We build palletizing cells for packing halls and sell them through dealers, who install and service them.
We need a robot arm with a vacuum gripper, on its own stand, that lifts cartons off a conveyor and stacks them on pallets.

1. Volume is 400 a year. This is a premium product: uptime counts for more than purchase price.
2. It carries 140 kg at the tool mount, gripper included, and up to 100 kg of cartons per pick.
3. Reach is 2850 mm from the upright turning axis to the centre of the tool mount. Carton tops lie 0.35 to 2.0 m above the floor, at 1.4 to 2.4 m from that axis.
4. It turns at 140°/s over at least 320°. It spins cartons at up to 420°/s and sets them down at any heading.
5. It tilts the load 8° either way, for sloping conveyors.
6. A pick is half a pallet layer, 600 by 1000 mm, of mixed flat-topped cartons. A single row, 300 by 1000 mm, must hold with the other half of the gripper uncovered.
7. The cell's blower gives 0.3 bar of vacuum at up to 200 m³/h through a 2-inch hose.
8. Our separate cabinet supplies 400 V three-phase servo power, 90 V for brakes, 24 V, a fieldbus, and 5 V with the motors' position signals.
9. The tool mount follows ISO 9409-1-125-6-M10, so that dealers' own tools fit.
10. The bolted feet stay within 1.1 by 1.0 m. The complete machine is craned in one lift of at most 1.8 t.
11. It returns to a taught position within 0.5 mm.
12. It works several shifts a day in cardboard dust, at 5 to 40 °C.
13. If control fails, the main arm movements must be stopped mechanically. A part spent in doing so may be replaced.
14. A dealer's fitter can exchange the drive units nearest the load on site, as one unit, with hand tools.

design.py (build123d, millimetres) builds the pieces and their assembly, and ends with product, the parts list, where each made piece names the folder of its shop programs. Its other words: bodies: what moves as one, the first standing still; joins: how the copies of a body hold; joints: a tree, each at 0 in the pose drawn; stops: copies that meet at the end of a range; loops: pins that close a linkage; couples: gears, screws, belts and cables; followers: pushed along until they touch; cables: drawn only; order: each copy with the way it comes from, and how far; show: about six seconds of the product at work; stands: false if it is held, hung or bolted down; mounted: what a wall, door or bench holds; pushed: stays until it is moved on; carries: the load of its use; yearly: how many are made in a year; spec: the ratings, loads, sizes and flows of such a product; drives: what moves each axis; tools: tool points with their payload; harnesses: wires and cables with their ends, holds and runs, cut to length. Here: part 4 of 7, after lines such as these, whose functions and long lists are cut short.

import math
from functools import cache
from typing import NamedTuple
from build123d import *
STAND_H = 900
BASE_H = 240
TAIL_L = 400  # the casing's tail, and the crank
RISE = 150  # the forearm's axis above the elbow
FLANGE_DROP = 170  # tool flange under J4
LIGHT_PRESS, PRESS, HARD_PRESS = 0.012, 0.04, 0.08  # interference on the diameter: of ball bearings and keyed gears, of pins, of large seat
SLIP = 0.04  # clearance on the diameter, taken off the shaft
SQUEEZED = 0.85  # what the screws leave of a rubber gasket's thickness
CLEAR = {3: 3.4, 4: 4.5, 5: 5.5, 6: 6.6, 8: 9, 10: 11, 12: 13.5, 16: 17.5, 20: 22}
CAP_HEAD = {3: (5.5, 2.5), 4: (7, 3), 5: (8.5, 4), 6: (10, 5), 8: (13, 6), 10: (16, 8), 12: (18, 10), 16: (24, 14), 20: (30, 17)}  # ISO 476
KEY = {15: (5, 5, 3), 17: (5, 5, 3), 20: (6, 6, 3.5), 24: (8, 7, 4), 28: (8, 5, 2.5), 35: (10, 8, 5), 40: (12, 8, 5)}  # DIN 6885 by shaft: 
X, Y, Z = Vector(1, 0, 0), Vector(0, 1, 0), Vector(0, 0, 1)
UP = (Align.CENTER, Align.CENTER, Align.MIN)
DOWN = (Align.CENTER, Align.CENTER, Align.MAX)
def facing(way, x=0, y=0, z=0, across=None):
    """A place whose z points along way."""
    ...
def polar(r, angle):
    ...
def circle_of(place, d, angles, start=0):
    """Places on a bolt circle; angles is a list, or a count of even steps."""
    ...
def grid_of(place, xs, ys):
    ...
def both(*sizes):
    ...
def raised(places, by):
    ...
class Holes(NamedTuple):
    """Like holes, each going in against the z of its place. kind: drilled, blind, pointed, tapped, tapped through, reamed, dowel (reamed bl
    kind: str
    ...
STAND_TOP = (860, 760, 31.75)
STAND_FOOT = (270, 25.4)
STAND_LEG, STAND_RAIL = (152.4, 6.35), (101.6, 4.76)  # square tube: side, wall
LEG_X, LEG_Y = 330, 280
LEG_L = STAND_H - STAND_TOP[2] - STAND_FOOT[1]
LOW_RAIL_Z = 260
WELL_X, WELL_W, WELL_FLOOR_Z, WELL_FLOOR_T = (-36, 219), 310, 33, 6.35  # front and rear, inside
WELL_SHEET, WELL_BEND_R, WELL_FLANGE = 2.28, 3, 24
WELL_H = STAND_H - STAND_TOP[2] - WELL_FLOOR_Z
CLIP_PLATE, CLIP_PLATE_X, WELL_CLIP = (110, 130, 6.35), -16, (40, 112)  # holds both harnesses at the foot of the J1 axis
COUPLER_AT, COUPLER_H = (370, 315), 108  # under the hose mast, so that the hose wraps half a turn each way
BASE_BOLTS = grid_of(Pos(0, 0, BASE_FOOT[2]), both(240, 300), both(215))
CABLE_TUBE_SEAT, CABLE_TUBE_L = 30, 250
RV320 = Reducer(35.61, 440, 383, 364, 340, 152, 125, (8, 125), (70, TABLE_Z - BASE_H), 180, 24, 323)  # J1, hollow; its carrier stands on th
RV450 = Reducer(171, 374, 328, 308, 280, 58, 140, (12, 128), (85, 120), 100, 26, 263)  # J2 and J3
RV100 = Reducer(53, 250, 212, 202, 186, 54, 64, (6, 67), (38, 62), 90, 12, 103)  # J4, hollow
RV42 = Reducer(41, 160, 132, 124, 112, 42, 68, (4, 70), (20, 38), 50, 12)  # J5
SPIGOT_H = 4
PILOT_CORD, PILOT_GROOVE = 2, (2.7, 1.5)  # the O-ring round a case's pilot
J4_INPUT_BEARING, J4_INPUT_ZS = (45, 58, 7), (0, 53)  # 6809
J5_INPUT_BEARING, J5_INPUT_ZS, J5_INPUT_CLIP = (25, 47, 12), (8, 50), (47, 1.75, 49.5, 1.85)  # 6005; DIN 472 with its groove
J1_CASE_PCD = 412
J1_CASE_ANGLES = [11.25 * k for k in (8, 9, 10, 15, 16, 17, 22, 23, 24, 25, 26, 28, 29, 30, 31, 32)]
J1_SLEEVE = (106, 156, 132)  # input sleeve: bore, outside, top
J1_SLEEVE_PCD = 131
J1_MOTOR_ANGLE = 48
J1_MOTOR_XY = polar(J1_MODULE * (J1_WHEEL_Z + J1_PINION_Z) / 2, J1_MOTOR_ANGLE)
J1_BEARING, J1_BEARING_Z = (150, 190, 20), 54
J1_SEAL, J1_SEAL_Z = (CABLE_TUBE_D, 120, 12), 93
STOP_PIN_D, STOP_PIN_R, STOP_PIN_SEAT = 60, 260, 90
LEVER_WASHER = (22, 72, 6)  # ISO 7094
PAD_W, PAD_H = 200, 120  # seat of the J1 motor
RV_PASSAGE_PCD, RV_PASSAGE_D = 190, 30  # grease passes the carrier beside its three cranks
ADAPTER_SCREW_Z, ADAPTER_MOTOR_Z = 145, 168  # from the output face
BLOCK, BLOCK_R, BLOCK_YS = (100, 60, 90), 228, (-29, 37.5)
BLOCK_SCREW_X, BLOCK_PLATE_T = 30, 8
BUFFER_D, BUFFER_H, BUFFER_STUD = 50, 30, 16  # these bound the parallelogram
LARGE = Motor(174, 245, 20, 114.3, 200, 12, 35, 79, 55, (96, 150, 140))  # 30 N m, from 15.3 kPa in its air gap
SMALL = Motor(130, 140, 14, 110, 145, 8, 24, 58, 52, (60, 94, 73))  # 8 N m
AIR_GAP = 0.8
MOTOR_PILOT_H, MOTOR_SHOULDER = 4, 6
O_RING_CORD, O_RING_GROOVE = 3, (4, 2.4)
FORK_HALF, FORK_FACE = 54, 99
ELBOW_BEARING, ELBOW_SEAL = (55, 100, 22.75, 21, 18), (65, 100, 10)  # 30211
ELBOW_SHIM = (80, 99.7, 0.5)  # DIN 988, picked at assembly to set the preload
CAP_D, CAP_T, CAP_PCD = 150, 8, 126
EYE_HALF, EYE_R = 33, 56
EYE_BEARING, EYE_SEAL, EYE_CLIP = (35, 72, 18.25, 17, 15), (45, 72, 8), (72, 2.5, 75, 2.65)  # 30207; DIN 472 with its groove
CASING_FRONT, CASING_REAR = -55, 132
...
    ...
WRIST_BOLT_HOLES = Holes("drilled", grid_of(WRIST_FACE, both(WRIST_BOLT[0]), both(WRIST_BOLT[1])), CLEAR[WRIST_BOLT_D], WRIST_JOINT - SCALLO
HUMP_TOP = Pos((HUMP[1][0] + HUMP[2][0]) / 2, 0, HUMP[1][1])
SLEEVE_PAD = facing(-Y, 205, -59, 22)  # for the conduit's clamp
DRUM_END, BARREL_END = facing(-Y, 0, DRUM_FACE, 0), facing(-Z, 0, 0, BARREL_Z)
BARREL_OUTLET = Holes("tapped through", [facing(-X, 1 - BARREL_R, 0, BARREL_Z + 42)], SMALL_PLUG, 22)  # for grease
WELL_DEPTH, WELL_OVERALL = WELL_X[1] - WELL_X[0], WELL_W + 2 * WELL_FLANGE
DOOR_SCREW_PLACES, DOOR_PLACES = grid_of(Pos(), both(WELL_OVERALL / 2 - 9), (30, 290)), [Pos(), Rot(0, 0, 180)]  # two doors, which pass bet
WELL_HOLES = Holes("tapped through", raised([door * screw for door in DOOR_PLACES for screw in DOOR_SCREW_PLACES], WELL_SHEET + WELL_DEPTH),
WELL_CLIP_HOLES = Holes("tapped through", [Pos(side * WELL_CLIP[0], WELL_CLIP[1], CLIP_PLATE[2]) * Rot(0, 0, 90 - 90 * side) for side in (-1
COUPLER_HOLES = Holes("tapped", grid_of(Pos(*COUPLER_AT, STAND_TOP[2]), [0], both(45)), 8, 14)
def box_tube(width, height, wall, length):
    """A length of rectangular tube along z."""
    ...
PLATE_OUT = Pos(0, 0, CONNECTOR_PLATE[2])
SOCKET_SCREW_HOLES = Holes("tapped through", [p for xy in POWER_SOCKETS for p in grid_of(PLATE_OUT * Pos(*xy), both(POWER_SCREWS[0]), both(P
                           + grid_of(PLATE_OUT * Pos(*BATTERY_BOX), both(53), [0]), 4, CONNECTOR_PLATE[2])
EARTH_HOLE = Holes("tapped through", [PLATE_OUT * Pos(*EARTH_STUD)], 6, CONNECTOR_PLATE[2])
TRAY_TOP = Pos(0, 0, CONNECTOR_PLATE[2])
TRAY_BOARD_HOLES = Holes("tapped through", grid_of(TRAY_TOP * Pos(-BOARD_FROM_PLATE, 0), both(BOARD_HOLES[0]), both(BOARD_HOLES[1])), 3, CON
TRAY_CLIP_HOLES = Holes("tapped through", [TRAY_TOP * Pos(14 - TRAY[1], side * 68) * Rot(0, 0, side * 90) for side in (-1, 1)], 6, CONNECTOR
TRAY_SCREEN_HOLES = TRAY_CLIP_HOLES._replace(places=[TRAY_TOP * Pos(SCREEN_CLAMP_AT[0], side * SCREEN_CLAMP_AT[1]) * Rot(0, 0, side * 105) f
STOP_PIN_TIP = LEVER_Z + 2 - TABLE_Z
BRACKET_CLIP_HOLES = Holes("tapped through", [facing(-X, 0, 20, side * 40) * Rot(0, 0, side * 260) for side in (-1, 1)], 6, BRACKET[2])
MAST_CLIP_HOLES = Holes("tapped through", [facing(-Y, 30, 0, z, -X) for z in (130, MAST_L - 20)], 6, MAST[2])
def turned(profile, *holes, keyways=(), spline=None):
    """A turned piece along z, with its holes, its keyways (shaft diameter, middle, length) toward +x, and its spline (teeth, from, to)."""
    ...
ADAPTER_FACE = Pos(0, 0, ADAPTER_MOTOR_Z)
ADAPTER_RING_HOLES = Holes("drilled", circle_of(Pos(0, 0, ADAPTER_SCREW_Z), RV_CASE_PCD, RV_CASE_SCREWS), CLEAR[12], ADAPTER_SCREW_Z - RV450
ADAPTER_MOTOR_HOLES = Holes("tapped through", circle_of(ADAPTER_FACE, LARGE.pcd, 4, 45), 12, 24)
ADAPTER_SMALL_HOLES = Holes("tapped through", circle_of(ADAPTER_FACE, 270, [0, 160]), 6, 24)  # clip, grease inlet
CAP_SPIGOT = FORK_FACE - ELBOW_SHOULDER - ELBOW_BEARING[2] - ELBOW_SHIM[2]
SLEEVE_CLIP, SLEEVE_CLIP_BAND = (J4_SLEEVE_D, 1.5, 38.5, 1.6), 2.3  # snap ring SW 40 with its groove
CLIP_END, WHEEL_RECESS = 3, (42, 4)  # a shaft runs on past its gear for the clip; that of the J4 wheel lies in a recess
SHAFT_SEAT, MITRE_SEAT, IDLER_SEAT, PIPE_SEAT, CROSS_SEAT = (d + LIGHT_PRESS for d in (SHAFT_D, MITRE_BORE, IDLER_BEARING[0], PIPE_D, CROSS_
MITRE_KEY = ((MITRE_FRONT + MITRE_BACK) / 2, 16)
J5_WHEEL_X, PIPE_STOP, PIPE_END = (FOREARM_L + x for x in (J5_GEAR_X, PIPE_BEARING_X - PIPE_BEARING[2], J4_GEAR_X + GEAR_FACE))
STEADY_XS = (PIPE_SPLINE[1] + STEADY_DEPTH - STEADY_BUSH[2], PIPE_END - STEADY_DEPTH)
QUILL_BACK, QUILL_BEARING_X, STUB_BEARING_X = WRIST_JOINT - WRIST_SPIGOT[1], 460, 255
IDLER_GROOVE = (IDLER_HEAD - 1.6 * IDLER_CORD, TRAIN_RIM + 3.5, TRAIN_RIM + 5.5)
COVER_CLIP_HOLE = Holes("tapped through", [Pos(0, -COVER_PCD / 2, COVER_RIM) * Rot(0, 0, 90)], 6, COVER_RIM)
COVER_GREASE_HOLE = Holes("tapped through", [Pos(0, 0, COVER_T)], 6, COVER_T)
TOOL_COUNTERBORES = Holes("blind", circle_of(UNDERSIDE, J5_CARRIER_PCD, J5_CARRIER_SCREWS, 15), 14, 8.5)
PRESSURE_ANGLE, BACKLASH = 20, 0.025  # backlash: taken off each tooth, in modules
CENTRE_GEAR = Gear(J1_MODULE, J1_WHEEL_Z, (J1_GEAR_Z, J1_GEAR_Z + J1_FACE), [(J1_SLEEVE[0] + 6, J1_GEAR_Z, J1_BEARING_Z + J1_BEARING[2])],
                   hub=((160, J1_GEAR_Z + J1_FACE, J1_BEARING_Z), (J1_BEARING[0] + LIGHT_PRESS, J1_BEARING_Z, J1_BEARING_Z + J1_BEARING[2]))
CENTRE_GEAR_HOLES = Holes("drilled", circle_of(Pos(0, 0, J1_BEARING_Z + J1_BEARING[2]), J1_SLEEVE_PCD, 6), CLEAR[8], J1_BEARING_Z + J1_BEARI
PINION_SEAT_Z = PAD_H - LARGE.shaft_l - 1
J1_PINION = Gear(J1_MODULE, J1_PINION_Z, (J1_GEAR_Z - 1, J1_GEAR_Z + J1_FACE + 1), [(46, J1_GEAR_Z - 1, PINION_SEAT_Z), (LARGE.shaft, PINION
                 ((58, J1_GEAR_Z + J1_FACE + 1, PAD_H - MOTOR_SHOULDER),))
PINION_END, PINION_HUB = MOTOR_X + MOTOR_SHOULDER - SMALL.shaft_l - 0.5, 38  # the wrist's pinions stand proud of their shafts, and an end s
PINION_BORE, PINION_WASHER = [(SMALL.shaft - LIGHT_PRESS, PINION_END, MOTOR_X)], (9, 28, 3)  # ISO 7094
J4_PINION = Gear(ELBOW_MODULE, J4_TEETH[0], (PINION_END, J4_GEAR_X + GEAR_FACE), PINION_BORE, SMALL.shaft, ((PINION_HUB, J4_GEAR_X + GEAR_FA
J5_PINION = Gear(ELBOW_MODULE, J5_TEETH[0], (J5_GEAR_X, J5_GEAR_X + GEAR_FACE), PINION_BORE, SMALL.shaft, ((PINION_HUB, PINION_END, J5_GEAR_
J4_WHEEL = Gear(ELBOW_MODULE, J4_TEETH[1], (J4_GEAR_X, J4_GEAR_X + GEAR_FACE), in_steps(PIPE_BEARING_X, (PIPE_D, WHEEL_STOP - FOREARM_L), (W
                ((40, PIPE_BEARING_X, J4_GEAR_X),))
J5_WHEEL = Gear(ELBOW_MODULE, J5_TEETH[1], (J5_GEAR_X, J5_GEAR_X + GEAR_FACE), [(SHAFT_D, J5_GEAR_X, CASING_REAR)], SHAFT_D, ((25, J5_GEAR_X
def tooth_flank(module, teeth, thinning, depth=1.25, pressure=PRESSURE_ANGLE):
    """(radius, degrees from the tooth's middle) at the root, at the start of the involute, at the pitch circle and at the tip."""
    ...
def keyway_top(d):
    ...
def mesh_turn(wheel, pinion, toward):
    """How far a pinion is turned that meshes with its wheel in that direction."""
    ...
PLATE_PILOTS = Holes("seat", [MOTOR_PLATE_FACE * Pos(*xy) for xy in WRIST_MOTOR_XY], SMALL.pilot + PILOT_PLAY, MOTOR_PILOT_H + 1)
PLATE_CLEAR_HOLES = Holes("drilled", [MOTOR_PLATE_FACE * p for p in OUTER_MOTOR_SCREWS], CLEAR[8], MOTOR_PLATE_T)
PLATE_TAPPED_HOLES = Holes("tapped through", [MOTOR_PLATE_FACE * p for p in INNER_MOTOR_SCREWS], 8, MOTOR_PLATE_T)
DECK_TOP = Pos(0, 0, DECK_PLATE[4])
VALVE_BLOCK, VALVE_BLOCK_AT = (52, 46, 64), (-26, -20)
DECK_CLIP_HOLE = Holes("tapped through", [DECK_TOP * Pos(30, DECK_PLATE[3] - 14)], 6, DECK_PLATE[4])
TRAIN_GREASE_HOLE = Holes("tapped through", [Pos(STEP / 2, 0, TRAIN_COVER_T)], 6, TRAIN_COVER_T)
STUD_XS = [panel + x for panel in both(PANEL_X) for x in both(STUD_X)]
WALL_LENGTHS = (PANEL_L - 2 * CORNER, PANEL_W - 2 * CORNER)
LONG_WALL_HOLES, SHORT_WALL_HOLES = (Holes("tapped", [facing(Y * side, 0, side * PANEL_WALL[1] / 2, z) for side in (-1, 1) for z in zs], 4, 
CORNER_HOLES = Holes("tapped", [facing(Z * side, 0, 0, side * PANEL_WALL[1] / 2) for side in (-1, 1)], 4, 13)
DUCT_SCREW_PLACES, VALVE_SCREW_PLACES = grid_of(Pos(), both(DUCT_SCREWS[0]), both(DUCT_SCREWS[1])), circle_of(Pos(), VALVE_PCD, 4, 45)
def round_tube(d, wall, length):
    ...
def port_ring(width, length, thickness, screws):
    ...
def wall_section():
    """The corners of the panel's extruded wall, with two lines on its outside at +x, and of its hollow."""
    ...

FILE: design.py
def panel_wall(length, holes):
    outline, hollow = wall_section()
    with BuildPart() as wall:
        with BuildSketch():
            Polygon(*outline, align=None)
            Polygon(*hollow, align=None, mode=Mode.SUBTRACT)
        extrude(amount=length / 2, both=True)
        drill(holes)
    return wall.part


def make_long_wall():
    return panel_wall(WALL_LENGTHS[0], LONG_WALL_HOLES)


def make_short_wall():
    return panel_wall(WALL_LENGTHS[1], SHORT_WALL_HOLES)


def make_corner_post():
    with BuildPart() as post:
        Box(CORNER, CORNER, PANEL_WALL[1])
        drill(CORNER_HOLES)
    return post.part


DUCT_L = MANIFOLD_Z - MANIFOLD[2] / 2 - PANEL_TOP - SQUEEZED * PORT_GASKET[1] - DUCT_FLANGE[2]
MANIFOLD_OUTLETS = Holes("drilled", [facing(-Y, 0, -MANIFOLD[2] / 2, x) for x in both(PANEL_X)], 47, MANIFOLD[3])
MANIFOLD_INLET = Holes("drilled", [facing(-X, -MANIFOLD[1] / 2, 0, INLET_X)], INLET_BORE, MANIFOLD[3])
INLET = stepped(in_steps(0, (DUCT_D, INLET_L - INLET_BEAD[1]), (INLET_BEAD[0], INLET_L)), [(INLET_BORE, 0, INLET_L)])


def make_manifold():
    with BuildPart() as tube:
        add(box_tube(*MANIFOLD[1:], MANIFOLD[0]))
        drill(MANIFOLD_OUTLETS, MANIFOLD_INLET)
    return tube.part


def make_manifold_cap():
    _, width, height, wall = MANIFOLD
    with BuildPart() as cap:
        with BuildSketch():
            RectangleRounded(width - wall, height - wall, 1.5 * wall)
        extrude(amount=MANIFOLD_CAP_T)
    return cap.part


def make_duct():
    return round_tube(DUCT_D, DUCT_WALL, DUCT_L)


def make_inlet():
    return turned(INLET)


def make_duct_flange():
    return port_ring(*DUCT_FLANGE, DUCT_SCREW_PLACES)


# ================================================================ standard parts
def plain(outside, inside=()):
    return turned(stepped(outside, inside, 0))


def ring(bore, outside, width, z=0):
    return plain([(outside, z, z + width)], [(bore, z, z + width)])


def with_socket(profile, top, key, depth):
    with BuildPart() as screw:
        add(turned(profile))
        with BuildSketch(Plane.XY.offset(top)):
            RegularPolygon(key / 2, 6, major_radius=False)
        extrude(amount=-depth, mode=Mode.SUBTRACT)
    return screw.part


@cache
def cap_screw(d, length):
    head, key = CAP_HEAD[d]
    return with_socket([(0, -length), (d / 2 - 0.4, -length), (d / 2, 0.4 - length), (d / 2, 0), (head / 2, 0), (head / 2, 0.9 * d), (head / 2 - 0.1 * d, d), (0, d)], d, key, 0.55 * d)


@cache
def countersunk_screw(d, length):
    return with_socket([(0, -length), (d / 2 - 0.4, -length), (d / 2, 0.4 - length), (d / 2, -0.62 * d), (1.12 * d, 0), (0, 0)], 0, 0.625 * d, 0.45 * d)


@cache
def set_screw(d, length):
    return with_socket(stepped([(d, -length, 0)]), 0, d / 2, d / 2)


def dowel(d, length):
    return turned(stepped([(d, 0, length)], edge=d / 10))


def buffer():
    return turned(stepped([(10, -BUFFER_STUD, 0), (BUFFER_D, 0, BUFFER_H)], edge=1))


def buffer_block():
    with BuildPart() as block:
        with BuildSketch():
            RectangleRounded(*BLOCK[:2], 5)
        extrude(amount=BLOCK[2])
        fillet(block.edges().group_by(Axis.Z)[-1], 3)
        tops = raised(BLOCK_SCREW_PLACES, BLOCK[2])
        drill(Holes("drilled", tops, CLEAR[8], BLOCK[2]), Holes("drilled", tops, 14, BLOCK[2] - BLOCK_PLATE_T))
    return block.part


def grease_nipple():
    with BuildPart() as nipple:
        add(turned([(0, -5.5), (3, -5.5), (3, 0), (2.4, 6), (3.25, 8.5), (2.2, 11), (0, 11)]))
        with BuildSketch():
            RegularPolygon(4, 6, major_radius=False)
        extrude(amount=3.5)
    return nipple.part


def eye_bolt():
    with BuildPart() as bolt:
        add(plain([(8, -17, 0), (20, 0, 6)]))
        with Locations((0, 0, 18)):
            Torus(14, 4, rotation=(90, 0, 0))
    return bolt.part


def lifting_eye(d, length, collar, collar_h, outside, inside, height):
    with BuildPart() as bolt:
        add(turned([(0, -length), (d / 2, -length), (d / 2, 0), (collar / 2, 0), (collar / 2, collar_h / 2), (collar / 4, collar_h), (0, collar_h)]))
        with Locations((0, 0, height + 2 - outside / 2)):
            Torus((outside + inside) / 4, (outside - inside) / 4, rotation=(90, 0, 0))
    return bolt.part


def parallel_key(d, length):
    """Lies in a keyway of a shaft along z."""
    width, height, depth = KEY[d]
    with BuildPart() as key:
        with BuildSketch(Plane.YZ.offset(d / 2 - depth)):
            SlotOverall(length, width, rotation=90)
        extrude(amount=height)
    return key.part


def ball_inner(bore, outside, width):
    """The inner ring with its row of balls."""
    shoulder, row = (bore + share * (outside - bore) for share in (0.31, 0.8))
    return plain([(shoulder, 0, 0.25 * width), (row - SLIP, 0.25 * width, 0.75 * width), (shoulder, 0.75 * width, width)], [(bore, 0, width)])


def ball_outer(bore, outside, width):
    shoulder, race = (bore + share * (outside - bore) for share in (0.69, 0.8))
    low, high = 0.25 * width - SLIP, 0.75 * width + SLIP
    return plain([(outside, 0, width)], [(shoulder, 0, low), (race, low, high), (shoulder, high, width)])


def taper_race(bore, outside, z):
    return bore / 2 + 0.29 * (outside - bore) + z * math.tan(math.radians(14))


def taper_outer(bore, outside, _, __, width):
    return turned([(taper_race(bore, outside, 0), 0), (outside / 2, 0), (outside / 2, width), (taper_race(bore, outside, width), width)])


def taper_inner(bore, outside, total, width, cup):
    """The inner ring with its rollers."""
    low, high, rib = total - width + 1, cup - 0.5, bore / 2 + 0.2 * (outside - bore)
    return turned([(bore / 2, low - 1), (rib, low - 1), (rib, low), (taper_race(bore, outside, low) - SLIP / 2, low), (taper_race(bore, outside, high) - SLIP / 2, high), (rib, high + 1), (rib, total), (bore / 2, total)])


def needle_bearing(bore, outside, width, closed=False):
    """A drawn cup is oversize until its bore closes it."""
    return plain([(outside + PRESS / 2, 0, width)], [(0, 0, 1), (bore + SLIP, 1, width)] if closed else [(bore + SLIP, 0, width)])


def shaft_seal(bore, outside, width, lip=SLIP):
    r, out = bore / 2, outside / 2
    return turned([(r + 1.5, 0), (out, 0), (out, width), (out - 2.5, width), (out - 2.5, 2.2), (r + 3, 2.2), (r + 3, width - 0.5), (r + 1.5, width - 0.5), (r - lip, 0.72 * width), (r + 1.5, 2.2)])


def circlip(seat, thickness, groove, _, lug=0, band=0):
    """For a bore if the groove is wider than the seat, else for a shaft. The lugs are drawn where room is tight."""
    edge = groove - math.copysign(2 * band or 0.13 * seat + 2, groove - seat)
    with BuildPart() as clip:
        add(ring(*sorted((groove, edge)), thickness))
        if lug:
            with Locations(*circle_of(Pos(), groove - lug - 0.2, both(20))):
                Cylinder(lug / 2 - 0.1, thickness, align=UP)
                Cylinder(1, thickness, align=UP, mode=Mode.SUBTRACT)
        Box(seat, 0.12 * seat, 10, align=(Align.MIN, Align.CENTER, Align.CENTER), mode=Mode.SUBTRACT)
    return clip.part


def o_ring(d):
    """In its groove under z = 0; the other face squeezes what stands out."""
    with BuildPart() as seal:
        with BuildSketch(Plane.XZ):
            with Locations((d / 2, O_RING_CORD / 2 - O_RING_GROOVE[1])):
                Circle(O_RING_CORD / 2)
        revolve(axis=Axis.Z)
    return seal.part


def idler_o_ring():
    with BuildPart() as seal:
        Torus((IDLER_GROOVE[0] + IDLER_CORD) / 2, IDLER_CORD / 2)
    return seal.part


def o_ring_groove(d):
    return ring(d - O_RING_GROOVE[0], d + O_RING_GROOVE[0], O_RING_GROOVE[1], -O_RING_GROOVE[1])


CLIP_WALL, CLIP_W, CLIP_TAB = 2.5, 16, 2


def clip_axis(d):
    """Where the bundle lies, from the clip's screw."""
    return Pos(-d / 2 - 9, 0, d / 2 + CLIP_WALL)


@cache
def p_clip(d):
    with BuildPart() as clip:
        with BuildSketch(Plane.XZ):
            with Locations((7.5, 0)):
                Rectangle(d / 2 + 16.5, CLIP_TAB, align=(Align.MAX, Align.MIN))
            with Locations((clip_axis(d).position.X, clip_axis(d).position.Z)):
                Circle(d / 2 + CLIP_WALL)
                Circle(d / 2, mode=Mode.SUBTRACT)
        extrude(amount=CLIP_W / 2, both=True)
        Cylinder(3.2, 2 * CLIP_TAB + 1, mode=Mode.SUBTRACT)
    return clip.part


# ================================================================ servo motors: the sockets point to +x; windings, brake and encoder are plain bodies
def motor_sockets(m):
    """The mouths of the power socket and of the coder's."""
    return facing(X, m.square / 2 + 10, 0, 26 - m.length), facing(X, 0.38 * m.square + 10, 0, -m.length - 16)


def motor_bearing(m):
    return m.shaft + 5, 0.42 * m.square, 0.08 * m.square


def brake_span(m):
    back = motor_bearing(m)[2] + 2 - m.length
    return back, back + 0.17 * m.length


def stack_span(m):
    """Stator and magnets lie midway between flange and brake, with room for the coils' ends."""
    return [(brake_span(m)[1] - m.flange + length) / 2 for length in both(m.stack[2])]


def motor_case(m):
    notch, room = m.pcd / 2 / math.sqrt(2) - m.screw - 0.5, m.stack[1]
    _, seat, wall = motor_bearing(m)
    with BuildPart() as case:
        with BuildSketch() as flange:
            Rectangle(m.square, m.square)
            chamfer(flange.vertices(), 0.06 * m.square)
            with PolarLocations(m.pcd / 2, 4, 45):
                Circle(CLEAR[m.screw] / 2, mode=Mode.SUBTRACT)
        extrude(amount=-m.flange)
        with BuildSketch() as stack:
            Rectangle(m.square, 2 * notch)
            Rectangle(2 * notch, m.square)
            fillet(stack.vertices(), 0.055 * m.square)
        extrude(amount=-m.length)
        Cylinder((m.pilot - SLIP) / 2, MOTOR_PILOT_H, align=UP)
        with Locations(motor_sockets(m)[0]):
            Cylinder(0.075 * m.square, 12, align=DOWN)
        add(plain([(seat, -m.length, wall - m.length), (room, wall - m.length, -m.flange), (seat, -m.flange, wall - m.flange), (m.shaft + 6, wall - m.flange, MOTOR_PILOT_H)]), mode=Mode.SUBTRACT)
        add(o_ring_groove(m.pilot + 9), mode=Mode.SUBTRACT)
    return case.part


def motor_stator(m):
    return ring(*m.stack, stack_span(m)[0])


def motor_brake(m):
    return plain([(m.stack[1], *brake_span(m))], [(m.shaft + 7, *brake_span(m))])


def motor_bearing_ring(m):
    bore, outside, width = motor_bearing(m)
    return ring(bore + SLIP, outside, width)


def motor_rotor(m):
    journal, magnets = m.shaft + 5, stack_span(m)
    with BuildPart() as rotor:
        add(turned(stepped([(12, -m.length - 18, -m.length), (journal, -m.length, magnets[0]), (m.stack[0] - 2 * AIR_GAP, *magnets), (journal, magnets[1], MOTOR_SHOULDER), (m.shaft, MOTOR_SHOULDER, m.shaft_l)])))
        with Locations((0, 0, m.shaft_l / 2 + 3)):
            add(parallel_key(m.shaft, m.shaft_l - 16))
        drill(rotor_hole(m))
    return rotor.part


def rotor_hole(m):
    return Holes("tapped", [Pos(0, 0, m.shaft_l)], m.screw, 2.5 * m.screw)


def motor_coder(m):
    return plain([(0.5 * m.square, -m.length - 24, -m.length)], [(0, -m.length - 24, -m.length - 20), (13, -m.length - 20, -m.length - 1), (m.shaft + 8, -m.length - 1, -m.length)])


def motor_cap(m):
    with BuildPart() as cap:
        with BuildSketch(Plane.XY.offset(-m.length)):
            RegularPolygon(0.38 * m.square, 8, major_radius=False, rotation=22.5)
        extrude(amount=-0.6 * m.cap)
        with Locations((0, 0, -m.length)):
            Cylinder(0.28 * m.square, m.cap, align=DOWN)
            fillet(cap.edges().sort_by(Axis.Z)[0], 8)
            Cylinder(0.25 * m.square + 1, 28, align=DOWN, mode=Mode.SUBTRACT)
        with Locations(motor_sockets(m)[1]):
            Cylinder(7, 12, align=DOWN)
    return cap.part


# ================================================================ cycloidal reducers; their discs, pins and cranks aren't drawn
def flange_holes(r, kind, pcd, angles, size):
    return Holes(kind, circle_of(Pos(0, 0, r.flange[1]), pcd, angles), size, r.flange[1] - r.flange[0])


def through_carrier(r, pcd, angles):
    places = circle_of(Pos(0, 0, r.length), pcd, angles)
    return Holes("drilled", places, CLEAR[16], r.length), Holes("drilled", places, 26, CARRIER_SINK)


CARRIER_SINK, INPUT_SCREW_Z = 18, 73
J1_CASE_HOLES = flange_holes(RV320, "tapped through", J1_CASE_PCD, J1_CASE_ANGLES, 12)
J1_SLEEVE_HOLES = Holes("tapped", circle_of(Pos(0, 0, J1_SLEEVE[2]), J1_SLEEVE_PCD, 6), 8, 18)
J4_CARRIER_HOLES = Holes("tapped", circle_of(UNDERSIDE, J4_CARRIER_PCD, J4_CARRIER_ANGLES), 10, 22)
J5_CARRIER_HOLES = Holes("tapped", TOOL_COUNTERBORES.places, 8, 18)
RV_PASSAGES = Holes("drilled", circle_of(Pos(0, 0, RV450.length), RV_PASSAGE_PCD, 3, 30), RV_PASSAGE_D, RV450.length)
SEAL_W = 7
SUN = (70, 32, 46)  # the gear on the J4 input sleeve
J1_INPUT_Z, J4_INPUT_END, J5_INPUT_END = RV320.length - J1_BEARING[2], J4_INPUT_ZS[1] + J4_INPUT_BEARING[2], J5_INPUT_ZS[1] + J5_INPUT_BEARING[2]
CARRIER_BORES = {  # the diameter and the end of each step
    RV320: [(RV320.hollow, J1_INPUT_Z - 2), (J1_BEARING[1] - 10, J1_INPUT_Z), (J1_BEARING[1], RV320.length)],
    RV450: [(0, 28), (RV450.hollow, RV450.length)],
    RV100: [(RV100.hollow, J4_INPUT_ZS[0]), (J4_INPUT_BEARING[1], SUN[1] - 1), (SUN[0] + 2, SUN[2] + 1), (J4_INPUT_BEARING[1], J4_INPUT_END), (RV100.hollow, RV100.length)],
    RV42: [(0, J5_INPUT_ZS[0] - 1), (RV42.hollow, J5_INPUT_ZS[0]), (J5_INPUT_BEARING[1], J5_INPUT_END), (J5_INPUT_CLIP[2], J5_INPUT_END + J5_INPUT_CLIP[3]), (J5_INPUT_BEARING[1], RV42.length)],
}


def pin_ring(r):
    """Where pins and cycloid discs lie, between the main bearings."""
    return r.case[0] + SEAL_W + r.bearing, min(r.case[1], r.length) - r.bearing


def pilot_seal_z(r):
    return (r.flange[1] + r.case[1]) / 2


def reducer_case(r, holes):
    (start, end), (low, high), pins, (width, depth) = r.case, r.flange, pin_ring(r), PILOT_GROOVE
    pilot, groove = r.pilot - SLIP, [pilot_seal_z(r) + z for z in both(width / 2)]
    outside = [(pilot, start, low), (r.outside, low, high), (pilot, high, groove[0]), (r.pilot - 2 * depth, *groove), (pilot, groove[1], end)]
    return turned(stepped(outside, [(r.bore, start, pins[0]), (r.carrier + 7, *pins), (r.bore, pins[1], end)], 0.3), holes)


def pilot_seal(r):
    with BuildPart() as seal:
        with Locations((0, 0, pilot_seal_z(r))):
            Torus((r.pilot + PILOT_CORD) / 2 - PILOT_GROOVE[1], PILOT_CORD / 2)
    return seal.part


def reducer_carrier(r, *holes):
    low, high = pin_ring(r)[0] + SLIP, pin_ring(r)[1] - SLIP
    with BuildPart() as carrier:
        add(turned(stepped([(r.spigot - SLIP, -SPIGOT_H, 0), (r.carrier, 0, low), (r.carrier + 5, low, high), (r.carrier, high, r.length)], in_steps(-SPIGOT_H, *CARRIER_BORES[r])), *holes))
        if r.face_seal:
            add(UNDERSIDE * o_ring_groove(r.face_seal), mode=Mode.SUBTRACT)
    return carrier.part


def main_bearing(r):
    return ring(r.carrier + SLIP, r.bore, r.bearing)


def main_bearing_places(r, frames):
    return [frame * Pos(0, 0, z) for frame in frames for z in (r.case[0] + SEAL_W, min(r.case[1], r.length) - r.bearing)]


def output_seal(r):
    return shaft_seal(r.carrier, r.bore, SEAL_W, 0.9)


def j1_sleeve():
    bore, outside, top = J1_SLEEVE
    steps = in_steps(20, (J1_BEARING[0] - 1, J1_INPUT_Z), (J1_BEARING[0], RV320.length), (outside, top), (bore + 6 - SLIP, top + 4))
    return turned(stepped(steps, [(bore, 20, top + 4)]), J1_SLEEVE_HOLES)


def shoulder_input_gear():
    end, floor = ADAPTER_MOTOR_Z - MOTOR_SHOULDER, ADAPTER_MOTOR_Z - LARGE.shaft_l - 1
    with BuildPart() as gear:
        add(plain([(RV450.hollow - SLIP, 30, 130), (54, 130, end)], [(20, 30, INPUT_SCREW_Z), (CLEAR[LARGE.screw], INPUT_SCREW_Z, floor), (LARGE.shaft, floor, end)]))
        with Locations((0, 0, floor)):
            Box(keyway_top(LARGE.shaft), KEY[LARGE.shaft][0], 100, align=(Align.MIN, Align.CENTER, Align.MIN), mode=Mode.SUBTRACT)
    return gear.part


def j4_sleeve():
    seat, journal, (front, rear) = HEAD_Y[0] - J4_PLANE, J4_INPUT_BEARING[0], J4_INPUT_ZS
    clip = seat - GEAR_FACE
    outside = in_steps(clip - CLIP_END, (J4_SLEEVE_D, clip - SLEEVE_CLIP[3]), (SLEEVE_CLIP[2], clip), (J4_SLEEVE_D, seat), (journal, front + J4_INPUT_BEARING[2]),
                       (journal + 3, SUN[1]), SUN[::2], (journal + 3, rear), (journal, RV100.length - 2))
    with BuildPart() as sleeve:
        add(turned(stepped(outside, in_steps(clip - CLIP_END, (CENTRE_NEEDLE[1], seat), (23, RV100.length - 2)))))
        with Locations((0, 0, (clip + seat) / 2)):
            add(parallel_key(J4_SLEEVE_D, GEAR_FACE - 2))
    return sleeve.part


def j5_input_shaft():
    centre, (journal, _, width), (lower, upper) = FLANGE_DROP - TOOL_T, J5_INPUT_BEARING, J5_INPUT_ZS
    steps = in_steps(lower, (journal, lower + width), (journal + 5, upper), (journal, centre - MITRE_SHOULDER), (MITRE_SEAT, centre - MITRE_FRONT))
    return turned(stepped(steps), keyways=[(MITRE_BORE, centre - MITRE_KEY[0], MITRE_KEY[1])])


def mitre_gear(bore):
    """The cones meet at the origin; a tooth and the keyway point to +x."""
    r = MITRE_MODULE * MITRE_TEETH / 2
    cone, root = r * math.sqrt(2), 1.25 * MITRE_MODULE / math.sqrt(2)
    flank = [polar(*spot) for spot in tooth_flank(MITRE_MODULE, MITRE_TEETH * math.sqrt(2), BACKLASH, 1.6)]
    with BuildPart() as tooth:
        for size in (1, 1 - MITRE_FACE / cone):
            one, other = ([((x - cone) * size, side * y * size) for x, y in flank] for side in (1, -1))
            with BuildSketch(Plane((r * size, 0, r * size), x_dir=(1, 0, -1), z_dir=(1, 0, 1))):
                with BuildLine():
                    Polyline(one[1], one[0], other[0], other[1])
                    ThreePointArc(*one[1:])
                    ThreePointArc(*other[1:])
                    Line(one[3], other[3])
                make_face()
        loft(ruled=True)
    toe, hub = MITRE_FRONT * (r - root) / (r + root), max(18.5, bore / 2 + 7.5)
    with BuildPart() as gear:
        add(turned([(bore / 2, MITRE_FRONT), (toe, MITRE_FRONT), (r - root + 0.3, r + root + 0.35), (22, 33), (hub, 33), (hub, MITRE_BACK), (bore / 2, MITRE_BACK)]))
        with PolarLocations(0, MITRE_TEETH):
            add(tooth.part)
        Box(keyway_top(bore), KEY[bore][0], 100, align=(Align.MIN, Align.CENTER, Align.CENTER), mode=Mode.SUBTRACT)
    return gear.part


# ================================================================ electrical and pneumatic fittings
def block_with_ears(length, width, height, ear, screws, size=4):
    """A housing on z = 0, with a foot that has holes for its screws."""
    with BuildPart() as block:
        with BuildSketch():
            RectangleRounded(length, width, 4)
        extrude(amount=height)
        fillet(block.edges().group_by(Axis.Z)[-1], 2)
        with BuildSketch():
            RectangleRounded(max(length, 2 * max(x for x, _ in screws) + 10), max(width, 2 * max(y for _, y in screws) + 10), 4)
            with Locations(*screws):
                Circle(CLEAR[size] / 2, mode=Mode.SUBTRACT)
        extrude(amount=ear)
    return block.part


def power_socket():
    with BuildPart() as socket:
        add(block_with_ears(*POWER_HOUSING, 4, [(x, y) for x in both(POWER_SCREWS[0]) for y in both(POWER_SCREWS[1])]))
        Box(POWER_CUTOUT[0] - 2, POWER_CUTOUT[1] - 2, 60, mode=Mode.SUBTRACT)
        Box(POWER_CUTOUT[0] + 3, 16, 2, align=UP, mode=Mode.SUBTRACT)
    return socket.part


def power_insert():
    """A frame of four modules: three of four contacts for the motors, one of eight for the brakes."""
    modules = [Pos(x, 0, 16) for x in both(7.3, 21.9)]
    with BuildPart() as insert:
        Box(POWER_CUTOUT[0] - 2, POWER_CUTOUT[1] - 2, 32)
        with Locations((0, 0, -6)):
            Box(POWER_CUTOUT[0] + 3, 16, 2, align=UP)
        drill(Holes("drilled", [p for module in modules[:3] for p in grid_of(module, both(3.5), both(7))], 4, 10), Holes("drilled", grid_of(modules[3], both(3.5), both(3.5, 10.5)), 2.5, 10))
    return insert.part


def lock_nut(d, flats, height):
    with BuildPart() as nut:
        with BuildSketch():
            RegularPolygon(flats / 2, 6, major_radius=False)
            Circle(d / 2, mode=Mode.SUBTRACT)
        extrude(amount=-height)
    return nut.part


def panel_socket(d, out, inside):
    """A round socket, or a bulkhead fitting, whose shank takes a lock nut."""
    return turned(stepped([(d, -inside, 0), (d + 5, 0, 4), (d - 3, 4, out)], [(0, -inside, out - 8), (d - 7, out - 8, out)]))


def standoff():
    with BuildPart() as post:
        with BuildSketch():
            RegularPolygon(2.75, 6, major_radius=False)
        extrude(amount=STANDOFF_H)
        Cylinder(1.5, 6, align=DOWN)
        drill(Holes("drilled", [Pos(0, 0, STANDOFF_H)], 3, 6))
    return post.part


def cable_entry():
    """A split frame with a rubber insert, which grips the bundle where it passes the arm's wall."""
    with BuildPart() as entry:
        with BuildSketch():
            RectangleRounded(100, 68, 22)
            with Locations(*[(x, 0) for x in both(42)]):
                Circle(CLEAR[6] / 2, mode=Mode.SUBTRACT)
        extrude(amount=6)
        Cylinder(22, 22, align=UP)
        Cylinder(UPPER_BUNDLE / 2, 60, mode=Mode.SUBTRACT)
    return entry.part


def conduit_fitting():
    return turned(stepped([(44, -30, -12), (HOSE_D, -12, 46), (42, 46, 70)], [(26, -30, -8), (CONDUIT_D, -8, 8), (26, 8, 70)], 2))


def valve_block():
    with BuildPart() as block:
        Box(*VALVE_BLOCK, align=UP)
        fillet(block.edges().filter_by(lambda e: e.center().Z > 0), 3)
        places = circle_of(Pos(0, 0, VALVE_BLOCK[2]), 48, [40, 220])
        drill(Holes("drilled", places, CLEAR[4], VALVE_BLOCK[2]), Holes("drilled", places, 8, VALVE_BLOCK[2] - 56))
    return block.part


def release_valve():
    with BuildPart() as valve:
        with BuildSketch():
            RectangleRounded(68, 68, 6)
            with Locations(*VALVE_SCREW_PLACES):
                Circle(CLEAR[4] / 2, mode=Mode.SUBTRACT)
        extrude(amount=5)
        add(turned(stepped([(44, 5, 22), (32, 22, 72), (20, 72, 108)], edge=2)))
        with Locations((0, 0, 86)):
            Box(38, 38, 30)
        Cylinder(VALVE_PORT / 2, 16, align=UP, mode=Mode.SUBTRACT)
    return valve.part


def vacuum_switch():
    return turned(stepped([(5, -PANEL_SHEET, 0), (16, 0, 34)]))


def hose_cuff():
    """Stretched over its spigot and the bead."""
    return plain([(CUFF_D, 0, CUFF_L)], in_steps(0, (DUCT_D - 0.6, CUFF_L - INLET_BEAD[1]), (INLET_BEAD[0] - 0.6, CUFF_L)))


def hose_clamp():
    """A worm-drive band, drawn tight into the cuff."""
    r = CUFF_D / 2 - 0.5
    with BuildPart() as clamp:
        add(ring(2 * r, 2 * r + 1.6, BAND_W, -BAND_W / 2))
        with Locations(facing(Y, r + 5.5)):
            Box(10, BAND_W, 18)
            Cylinder(3.5, 16, align=UP)
    return clamp.part


def hose_coupler():
    """A flanged elbow; the blower's pipe is plugged into its side."""
    with BuildPart() as coupler:
        with BuildSketch():
            RectangleRounded(70, 112, 12)
            with Locations(*[(0, y) for y in both(45)]):
                Circle(CLEAR[8] / 2, mode=Mode.SUBTRACT)
        extrude(amount=8)
        add(ring(DUCT_D - 1, *INLET_BEAD, COUPLER_H - INLET_BEAD[1]))
        for r, mode in ((DUCT_D / 2, Mode.ADD), (DUCT_D / 2 - 2.5, Mode.SUBTRACT)):
            with Locations((0, 0, 8)):
                Cylinder(r, COUPLER_H - 8, align=UP, mode=mode)
            with Locations(facing(X, 0, 0, 45)):
                Cylinder(r - 1, 80, align=UP, mode=mode)
    return coupler.part


# ================================================================ where the copies stand
def on(frame, places, lift=0):
    return [frame * place * Pos(0, 0, lift) for place in places]


FLIP = Rot(180, 0, 0)
STAND_PLATE = Pos(0, 0, STAND_H - STAND_TOP[2])
RAIL_ZS = (LOW_RAIL_Z, STAND_H - STAND_TOP[2] - STAND_RAIL[0] / 2)
WELL_PLACE, CLIP_PLATE_PLACE = facing(X, WELL_X[0] - WELL_SHEET, 0, WELL_FLOOR_Z + WELL_H / 2), facing(X, CLIP_PLATE_X - CLIP_PLATE[2], 0, WELL_FLOOR_Z)

WELL_CLIPS = on(CLIP_PLATE_PLACE, WELL_CLIP_HOLES.places)
CONNECTORS = BASE * CONNECTOR_FACE
SOCKETS = [CONNECTORS * PLATE_OUT * Pos(*xy) for xy in POWER_SOCKETS]
TRAY_PLACE = Pos(CONNECTORS.position) * Pos(0, 0, TRAY_Y - CONNECTOR_PLATE[2])
BOARD_PLACE = TRAY_PLACE * TRAY_TOP * Pos(-BOARD_FROM_PLATE, 0, STANDOFF_H)
J1_REDUCER, SHOULDER_REDUCERS, J4_REDUCER, J5_REDUCER = BASE * BASE_TOP, on(TURRET, OUTPUT_FACES), WRIST * HEAD_FACE, TOOL * Pos(0, 0, TOOL_T)
J1_PINION_PLACE = TURRET * Pos(*J1_MOTOR_XY) * Rot(0, 0, mesh_turn(CENTRE_GEAR, J1_PINION, J1_MOTOR_ANGLE))
LARGE_MOTORS = [TURRET * J1_MOTOR_FACE * Rot(0, 0, 90) * FLIP] + [face * ADAPTER_FACE * FLIP for face in SHOULDER_REDUCERS]
LARGE_ROTORS = [J1_PINION_PLACE * Pos(0, 0, PAD_H) * FLIP, *LARGE_MOTORS[1:]]
EYES = on(LINK, LINK_ENDS)
EYE_SIDES = [eye * side for eye in EYES for side in (FLIP, Pos())]
ENTRIES = on(ARM, ARM_ENTRY_FACES)
GEAR_AXIS, SHAFT_AXIS, CENTRE_AXIS = ELBOW * facing(X, 0, 0, RISE), WRIST * facing(X), WRIST * on_train(0, 0, Z)
WRIST_PINIONS = [GEAR_AXIS * Pos(*xy) * Rot(0, 0, mesh_turn(*pair, angle)) for xy, pair, angle in zip(WRIST_MOTOR_XY, ((J4_WHEEL, J4_PINION), (J5_WHEEL, J5_PINION)), WRIST_MOTOR_ANGLES)]
WRIST_MOTORS = [p * Rot(0, 0, 90) * FLIP for p in on(ELBOW * CASING_BACK, PLATE_PILOTS.places)]
WRIST_ROTORS = [p * FLIP for p in raised(WRIST_PINIONS, CASING_REAR + MOTOR_PLATE_T)]
DECK_SCREWS = on(ELBOW, CASING_DECK_HOLES.places, DECK_PLATE[4])
VALVE_PLACE = ELBOW * DECK * DECK_TOP * Pos(*VALVE_BLOCK_AT)
CROSS_AXES = [WRIST * on_train(k, 0, Z) for k in (3, 2)]  # J4, J5
MITRES = [SHAFT_AXIS * Pos(0, 0, 2 * STEP), *CROSS_AXES, CENTRE_AXIS, WRIST * facing(-Z)]
IDLERS = [WRIST * on_train(1, J4_PLANE, Z), WRIST * on_train(2, J4_PLANE), WRIST * on_train(1, J5_PLANE)]
WRIST_GEARS = [CROSS_AXES[0] * Pos(0, 0, J4_PLANE), *raised([CROSS_AXES[1], CENTRE_AXIS], J5_PLANE)]
TOOL_SOCKETS = grid_of(WRIST * HUMP_TOP * Pos(0, 0, HUMP_COVER[1]), HUMP_SOCKETS, [0])
COVER_PLACE = WRIST * DRUM_END * Pos(0, 0, SIDE_PLATE_T + SQUEEZED * GASKET_T)
ADAPTER_CLIPS, ADAPTER_INLETS = ([face * p for face in SHOULDER_REDUCERS] for p in ADAPTER_SMALL_HOLES.places)
TRAIN_COVER_PLACE = WRIST * RIM * Pos(0, 0, SQUEEZED * TRAIN_GASKET_T)
# Fresh grease crosses each gear room to an outlet at its far end. At the link's eyes and the elbow, whose plugs give way to a nipple, the old grease leaves under the seals' lips, which face outward
NIPPLES = [frame * holes.places[0] for frame, holes in ((TURRET, TURRET_GREASE_HOLE), (ELBOW, CASING_GREASE_HOLES[0]), (TRAIN_COVER_PLACE, TRAIN_GREASE_HOLE), (COVER_PLACE, COVER_GREASE_HOLE),
                                                        (SHOULDER, EYE_GREASE_HOLE), (ELBOW, EYE_GREASE_HOLE))] + ADAPTER_INLETS
GREASE_PLUGS = [frame * holes.places[0] * Pos(0, 0, -2) for frame, holes in ((ARM, ARM_DRAIN[0]), (SHOULDER, CRANK_DRAIN[0]), (ELBOW, CASING_GREASE_HOLES[1]), (WRIST, BARREL_OUTLET))]
BRACKET_CLIPS = on(TURRET * BRACKET_PLACE, BRACKET_CLIP_HOLES.places)
WRIST_BOLTS = [p * FLIP for p in on(WRIST, WRIST_BOLT_HOLES.places, SCALLOP[1] - WRIST_JOINT)]
PIPE_BEARINGS = [SHAFT_AXIS * Pos(0, 0, x) for x in (QUILL_FRONT, QUILL_BEARING_X, PIPE_STOP, STEADY_BEARING_X)]
TRAY_CLIPS, DECK_CLIP, TUBE_PADS = on(TRAY_PLACE, TRAY_CLIP_HOLES.places), ELBOW * DECK * DECK_CLIP_HOLE.places[0], on(TUBE, TUBE_PAD_HOLES.places)
SCREEN_CLAMPS = on(TRAY_PLACE, TRAY_SCREEN_HOLES.places)
TOOL_CLIPS = [TUBE_PADS[k] * Rot(0, 0, -90) for k in (1, 7)]
HOSE_CLIPS = [*on(ARM, ARM_HOSE_HOLE.places), TUBE_PADS[4] * Rot(0, 0, -90), WRIST * SLEEVE_PAD, *on(TURRET * MAST_PLACE, MAST_CLIP_HOLES.places)]
CONDUIT_PLACE, CONDUIT_CLIP = Pos((HOSE_CLIPS[2] * clip_axis(HOSE_D)).position), COVER_PLACE * COVER_CLIP_HOLE.places[0]
LONG_BARS = [TOOL * facing(Y, x, 0, FRAME_Z) for x in FRAME_XS]
PANEL_LEVEL = TOOL * Pos(0, 0, PANEL_TOP)
STUDS = grid_of(PANEL_LEVEL, STUD_XS, both(FRAME_Y))
PANELS, DUCT_PORTS, VALVE_PORTS, VACUUM_SWITCHES = (grid_of(PANEL_LEVEL, both(PANEL_X), [y]) for y in (0, MANIFOLD_Y, VALVE_Y, SWITCH_Y))
DUCT_FEET, RELEASE_VALVES = (raised(ports, SQUEEZED * PORT_GASKET[1]) for ports in (DUCT_PORTS, VALVE_PORTS))
PANEL_TOPS = raised(PANELS, -PANEL_SHEET)
PANEL_MIDDLES = raised(PANEL_TOPS, -PANEL_ROOM / 2)
PORT_PLATES = [p * FLIP for p in raised(PANEL_TOPS, -PANEL_ROOM)]
MANIFOLD_PLACE, INLET_PLACE = TOOL * facing(X, 0, MANIFOLD_Y, MANIFOLD_Z), TOOL * facing(-Y, INLET_X, MANIFOLD_Y - MANIFOLD[1] / 2, MANIFOLD_Z, -X)
COUPLER_PLACE = BASE * Pos(*COUPLER_AT)
CUFFS = [COUPLER_PLACE * Pos(0, 0, COUPLER_H - CUFF_L), INLET_PLACE * Pos(0, 0, INLET_L - CUFF_L)]
CARRIERS = [ARM * ARM_HUB, SHOULDER * CRANK_HUB]
IO_PLACE = TOOL * Pos(*IO_BOX_AT, FRAME_TOP)

PLACES = {
    # stand and base
    "Stand foot": grid_of(Pos(), both(LEG_X), both(LEG_Y)),
    "Stand leg": grid_of(Pos(0, 0, STAND_FOOT[1] + LEG_L / 2), both(LEG_X), both(LEG_Y)),
    "Long rail": [facing(X, 0, y, z) for y in both(LEG_Y) for z in RAIL_ZS],
    "Short rail": [facing(Y, x, 0, z) for x in both(LEG_X) for z in RAIL_ZS],
    "Stand top": [STAND_PLATE],
    "Cable well": [WELL_PLACE],
    "Well floor": [Pos(0, 0, WELL_FLOOR_Z - WELL_FLOOR_T)],
    "Clip plate": [CLIP_PLATE_PLACE],
    "Well door": on(WELL_PLACE, DOOR_PLACES, WELL_SHEET + WELL_DEPTH),
    "Door screw": on(WELL_PLACE, WELL_HOLES.places, WELL_SHEET),
    "Base": [BASE],
    "Base bolt": on(BASE, BASE_BOLTS, -BASE_SPOT_FACES.depth),
    "Cable tube": [BASE * Pos(0, 0, BASE_H - CABLE_TUBE_SEAT)],
    "Cable bush": [BASE * Pos(0, 0, BASE_H - CABLE_TUBE_SEAT) * end for end in (FLIP, Pos(0, 0, CABLE_TUBE_L))],
    "Stop lever": [BASE * LEVER_PIVOT],
    "Lever screw": on(BASE, LEVER_SCREW_HOLE.places, LEVER_WASHER[2]),
    "Lever washer": on(BASE, LEVER_SCREW_HOLE.places),
    "Lifting eye": on(BASE, BASE_EYE_HOLES.places) + on(TURRET, CHEEK_EYE_HOLES.places),
    "Connector plate": [CONNECTORS],
    "Cable tray": [TRAY_PLACE],
    "Connector plate screw": on(BASE, BASE_PLATE_HOLES.places, CONNECTOR_PLATE[2]),
    "Power socket": SOCKETS,
    "Power insert": raised(SOCKETS, 6),
    "Battery box": [CONNECTORS * PLATE_OUT * Pos(*BATTERY_BOX)],
    "Battery grommet": [CONNECTORS * Pos(*BATTERY_BOX)],
    "Socket screw": on(CONNECTORS, SOCKET_SCREW_HOLES.places, 4),
    "Signal socket": [CONNECTORS * PLATE_OUT * Pos(*SIGNAL_SOCKET)],
    "Bus socket": [CONNECTORS * PLATE_OUT * Pos(*BUS_SOCKET)],
    "Large lock nut": [CONNECTORS * Pos(*SIGNAL_SOCKET)],
    "Small lock nut": [CONNECTORS * Pos(*AIR_INLET), *raised(TOOL_SOCKETS, -HUMP_COVER[1]), CONNECTORS * Pos(*BUS_SOCKET)],
    "Air inlet": [CONNECTORS * PLATE_OUT * Pos(*AIR_INLET)],
    "Earth washer": [CONNECTORS * EARTH_HOLE.places[0] * Pos(0, 0, z) for z in (0, 1.6)],
    "Earth screw": on(CONNECTORS, EARTH_HOLE.places, 3.2),
    "Coder board": [BOARD_PLACE],
    "Board standoff": on(TRAY_PLACE, TRAY_BOARD_HOLES.places),
    "Board screw": on(TRAY_PLACE, TRAY_BOARD_HOLES.places, STANDOFF_H + BOARD[2]),
    "Hose coupler": [COUPLER_PLACE],
    "Coupler screw": on(STAND_PLATE, COUPLER_HOLES.places, 8),
    "Hose cuff": CUFFS,
    "Hose clamp": raised(CUFFS, CUFF_L / 2),
    # J1 and the turret
    "J1 reducer case": [J1_REDUCER],
    "J1 reducer carrier": [J1_REDUCER],
    "J1 main bearing": main_bearing_places(RV320, [J1_REDUCER]),
    "J1 output seal": raised([J1_REDUCER], RV320.case[0]),
    "J1 case O-ring": [J1_REDUCER],
    "J1 carrier O-ring": [J1_REDUCER * FLIP],
    "J1 input sleeve": [J1_REDUCER],
    "J1 input bearing inner ring": raised([J1_REDUCER], J1_INPUT_Z),
    "J1 input bearing outer ring": raised([J1_REDUCER], J1_INPUT_Z),
    "J1 carrier screw": on(BASE, BASE_CARRIER_HOLES.places, RV320.length - CARRIER_SINK),
    "Centre gear": [TURRET],
    "Centre gear screw": on(TURRET, CENTRE_GEAR_HOLES.places),
    "Centre gear bearing inner ring": [TURRET * Pos(0, 0, J1_BEARING_Z)],
    "Centre gear bearing outer ring": [TURRET * Pos(0, 0, J1_BEARING_Z)],
    "Turret": [TURRET],
    "Table screw": on(TURRET, TABLE_HOLES.places),
    "Stop pin": [TURRET * Pos(-STOP_PIN_R, 0)],
    "Stop sleeve": [TURRET * Pos(-STOP_PIN_R, 0, STOP_PIN_TIP)],
    "Harness bracket": [TURRET * BRACKET_PLACE],
    "Bracket screw": on(TURRET * BRACKET_PLACE, BRACKET_HOLES.places),
    "Hose mast": [TURRET * MAST_PLACE],
    "Mast screw": on(TURRET * MAST_PLACE, MAST_HOLES.places),
    "Cable tube seal": [TURRET * Pos(0, 0, J1_SEAL_Z + J1_SEAL[2]) * FLIP],
    "J1 pinion": [J1_PINION_PLACE],
    "Pinion washer": [J1_PINION_PLACE * Pos(0, 0, PINION_SEAT_Z) * FLIP],
    "Pinion screw": [J1_PINION_PLACE * Pos(0, 0, PINION_SEAT_Z - 4) * FLIP],
    "Large motor case": LARGE_MOTORS,
    "Large motor stator": LARGE_MOTORS,
    "Large motor rotor": LARGE_ROTORS,
    "Large motor bearing": [p * Pos(0, 0, -z) for p in LARGE_MOTORS for z in (LARGE.flange, LARGE.length)],
    "Large motor brake": LARGE_MOTORS,
    "Large motor encoder": LARGE_MOTORS,
    "Large motor cap": LARGE_MOTORS,
    "Large motor O-ring": LARGE_MOTORS,
    "Large motor screw": on(TURRET, TURRET_MOTOR_HOLES.places, LARGE.flange) + [p for face in SHOULDER_REDUCERS for p in on(face, ADAPTER_MOTOR_HOLES.places, LARGE.flange)],
    # J2, J3 and the parallelogram
    "Shoulder reducer case": SHOULDER_REDUCERS,
    "Shoulder reducer carrier": CARRIERS,
    "Shoulder main bearing": main_bearing_places(RV450, SHOULDER_REDUCERS),
    "Shoulder output seal": raised(SHOULDER_REDUCERS, RV450.case[0]),
    "Shoulder case O-ring": SHOULDER_REDUCERS,
    "Shoulder carrier O-ring": [p * FLIP for p in CARRIERS],
    "Shoulder input gear": SHOULDER_REDUCERS,
    "Input gear screw": [p * FLIP for p in raised(SHOULDER_REDUCERS, INPUT_SCREW_Z)],
    "Shoulder carrier screw": raised(on(ARM, ARM_HUB_HOLES.places) + on(SHOULDER, CRANK_HUB_HOLES.places), RV450.length - CARRIER_SINK),
    "Motor adapter": SHOULDER_REDUCERS,
    "Adapter screw": [p for face in SHOULDER_REDUCERS for p in on(face, ADAPTER_RING_HOLES.places)],
    "Lower arm": [ARM],
    "Crank": [SHOULDER],
    "Buffer": [ARM * holes.places[0] for holes in ARM_BUFFER_HOLES],
    "Buffer block": on(TURRET, BLOCK_PLACES),
    "Buffer block screw": on(TURRET, BRIDGE_HOLES.places, BLOCK_PLATE_T),
    "Rear link": [LINK],
    "Link pin": EYES,
    "Pin spacer": EYES,
    "Preload spacer": EYES,
    "Pin screw": on(LINK, LINK_SCREW_HOLES.places),
    "Eye circlip": [frame * facing(Y, TAIL_L, -EYE_CLIP[1] / 2) for frame in (SHOULDER, ELBOW)],
    "Eye bearing inner ring": raised(EYE_SIDES, EYE_CLIP[1] / 2),
    "Eye bearing outer ring": raised(EYE_SIDES, EYE_CLIP[1] / 2),
    "Eye seal": raised(EYE_SIDES, EYE_HALF - 2 - EYE_SEAL[2]),
    "Elbow shaft": [ELBOW * facing(Y)],
    "Elbow bearing inner ring": [p * FLIP for p in on(ARM, FORK_FACES, -CAP_SPIGOT - ELBOW_SHIM[2])],
    "Elbow bearing outer ring": [p * FLIP for p in on(ARM, FORK_FACES, -CAP_SPIGOT - ELBOW_SHIM[2])],
    "Elbow seal": [p * FLIP for p in on(ARM, FORK_FACES, FORK_HALF + 3 + ELBOW_SEAL[2] - FORK_FACE)],
    "Elbow shim": on(ARM, FORK_FACES, -CAP_SPIGOT - ELBOW_SHIM[2]),
    "Elbow cap": on(ARM, FORK_FACES),
    "Elbow cap screw": on(ARM, FORK_HOLES.places, CAP_T),
    "Cable entry": ENTRIES,
    "Cable entry screw": on(ARM, ARM_ENTRY_HOLES.places, 6),
    # elbow casing and forearm
    "Elbow casing": [ELBOW],
    "Fixture hole plug": on(ELBOW, CASING_FIXTURE.places),
    "Casing screw": on(ELBOW, CASING_SCREW_HOLE.places),
    "Motor plate": [ELBOW * CASING_BACK],
    "Motor plate dowel": on(ELBOW, CASING_DOWEL_HOLES.places, -10),
    "Wrist motor case": WRIST_MOTORS,
    "Wrist motor stator": WRIST_MOTORS,
    "Wrist motor rotor": WRIST_ROTORS,
    "Wrist motor bearing": [p * Pos(0, 0, -z) for p in WRIST_MOTORS for z in (SMALL.flange, SMALL.length)],
    "Wrist motor brake": WRIST_MOTORS,
    "Wrist motor encoder": WRIST_MOTORS,
    "Wrist motor cap": WRIST_MOTORS,
    "Wrist motor O-ring": WRIST_MOTORS,
    "Long motor screw": on(ELBOW * CASING_BACK, PLATE_CLEAR_HOLES.places, SMALL.flange),
    "Short motor screw": on(ELBOW * CASING_BACK, PLATE_TAPPED_HOLES.places, SMALL.flange),
    "J4 pinion": WRIST_PINIONS[:1],
    "J5 pinion": WRIST_PINIONS[1:],
    "Wrist pinion washer": [p * FLIP for p in raised(WRIST_PINIONS, PINION_END)],
    "Wrist pinion screw": [p * FLIP for p in raised(WRIST_PINIONS, PINION_END - PINION_WASHER[2])],
    "J4 wheel": [GEAR_AXIS],
    "J5 wheel": [GEAR_AXIS],
    "Drive shaft": [SHAFT_AXIS],
    "Drive pipe": [SHAFT_AXIS],
    "Steady bush": [SHAFT_AXIS * Pos(0, 0, x) for x in STEADY_XS],
    "Steady housing": [SHAFT_AXIS],
    "Steady circlip": [SHAFT_AXIS * Pos(0, 0, STEADY_BEARING_X - STEADY_CLIP[1])],
    "Shaft coupling": [SHAFT_AXIS],
    "Pipe coupling": [SHAFT_AXIS],
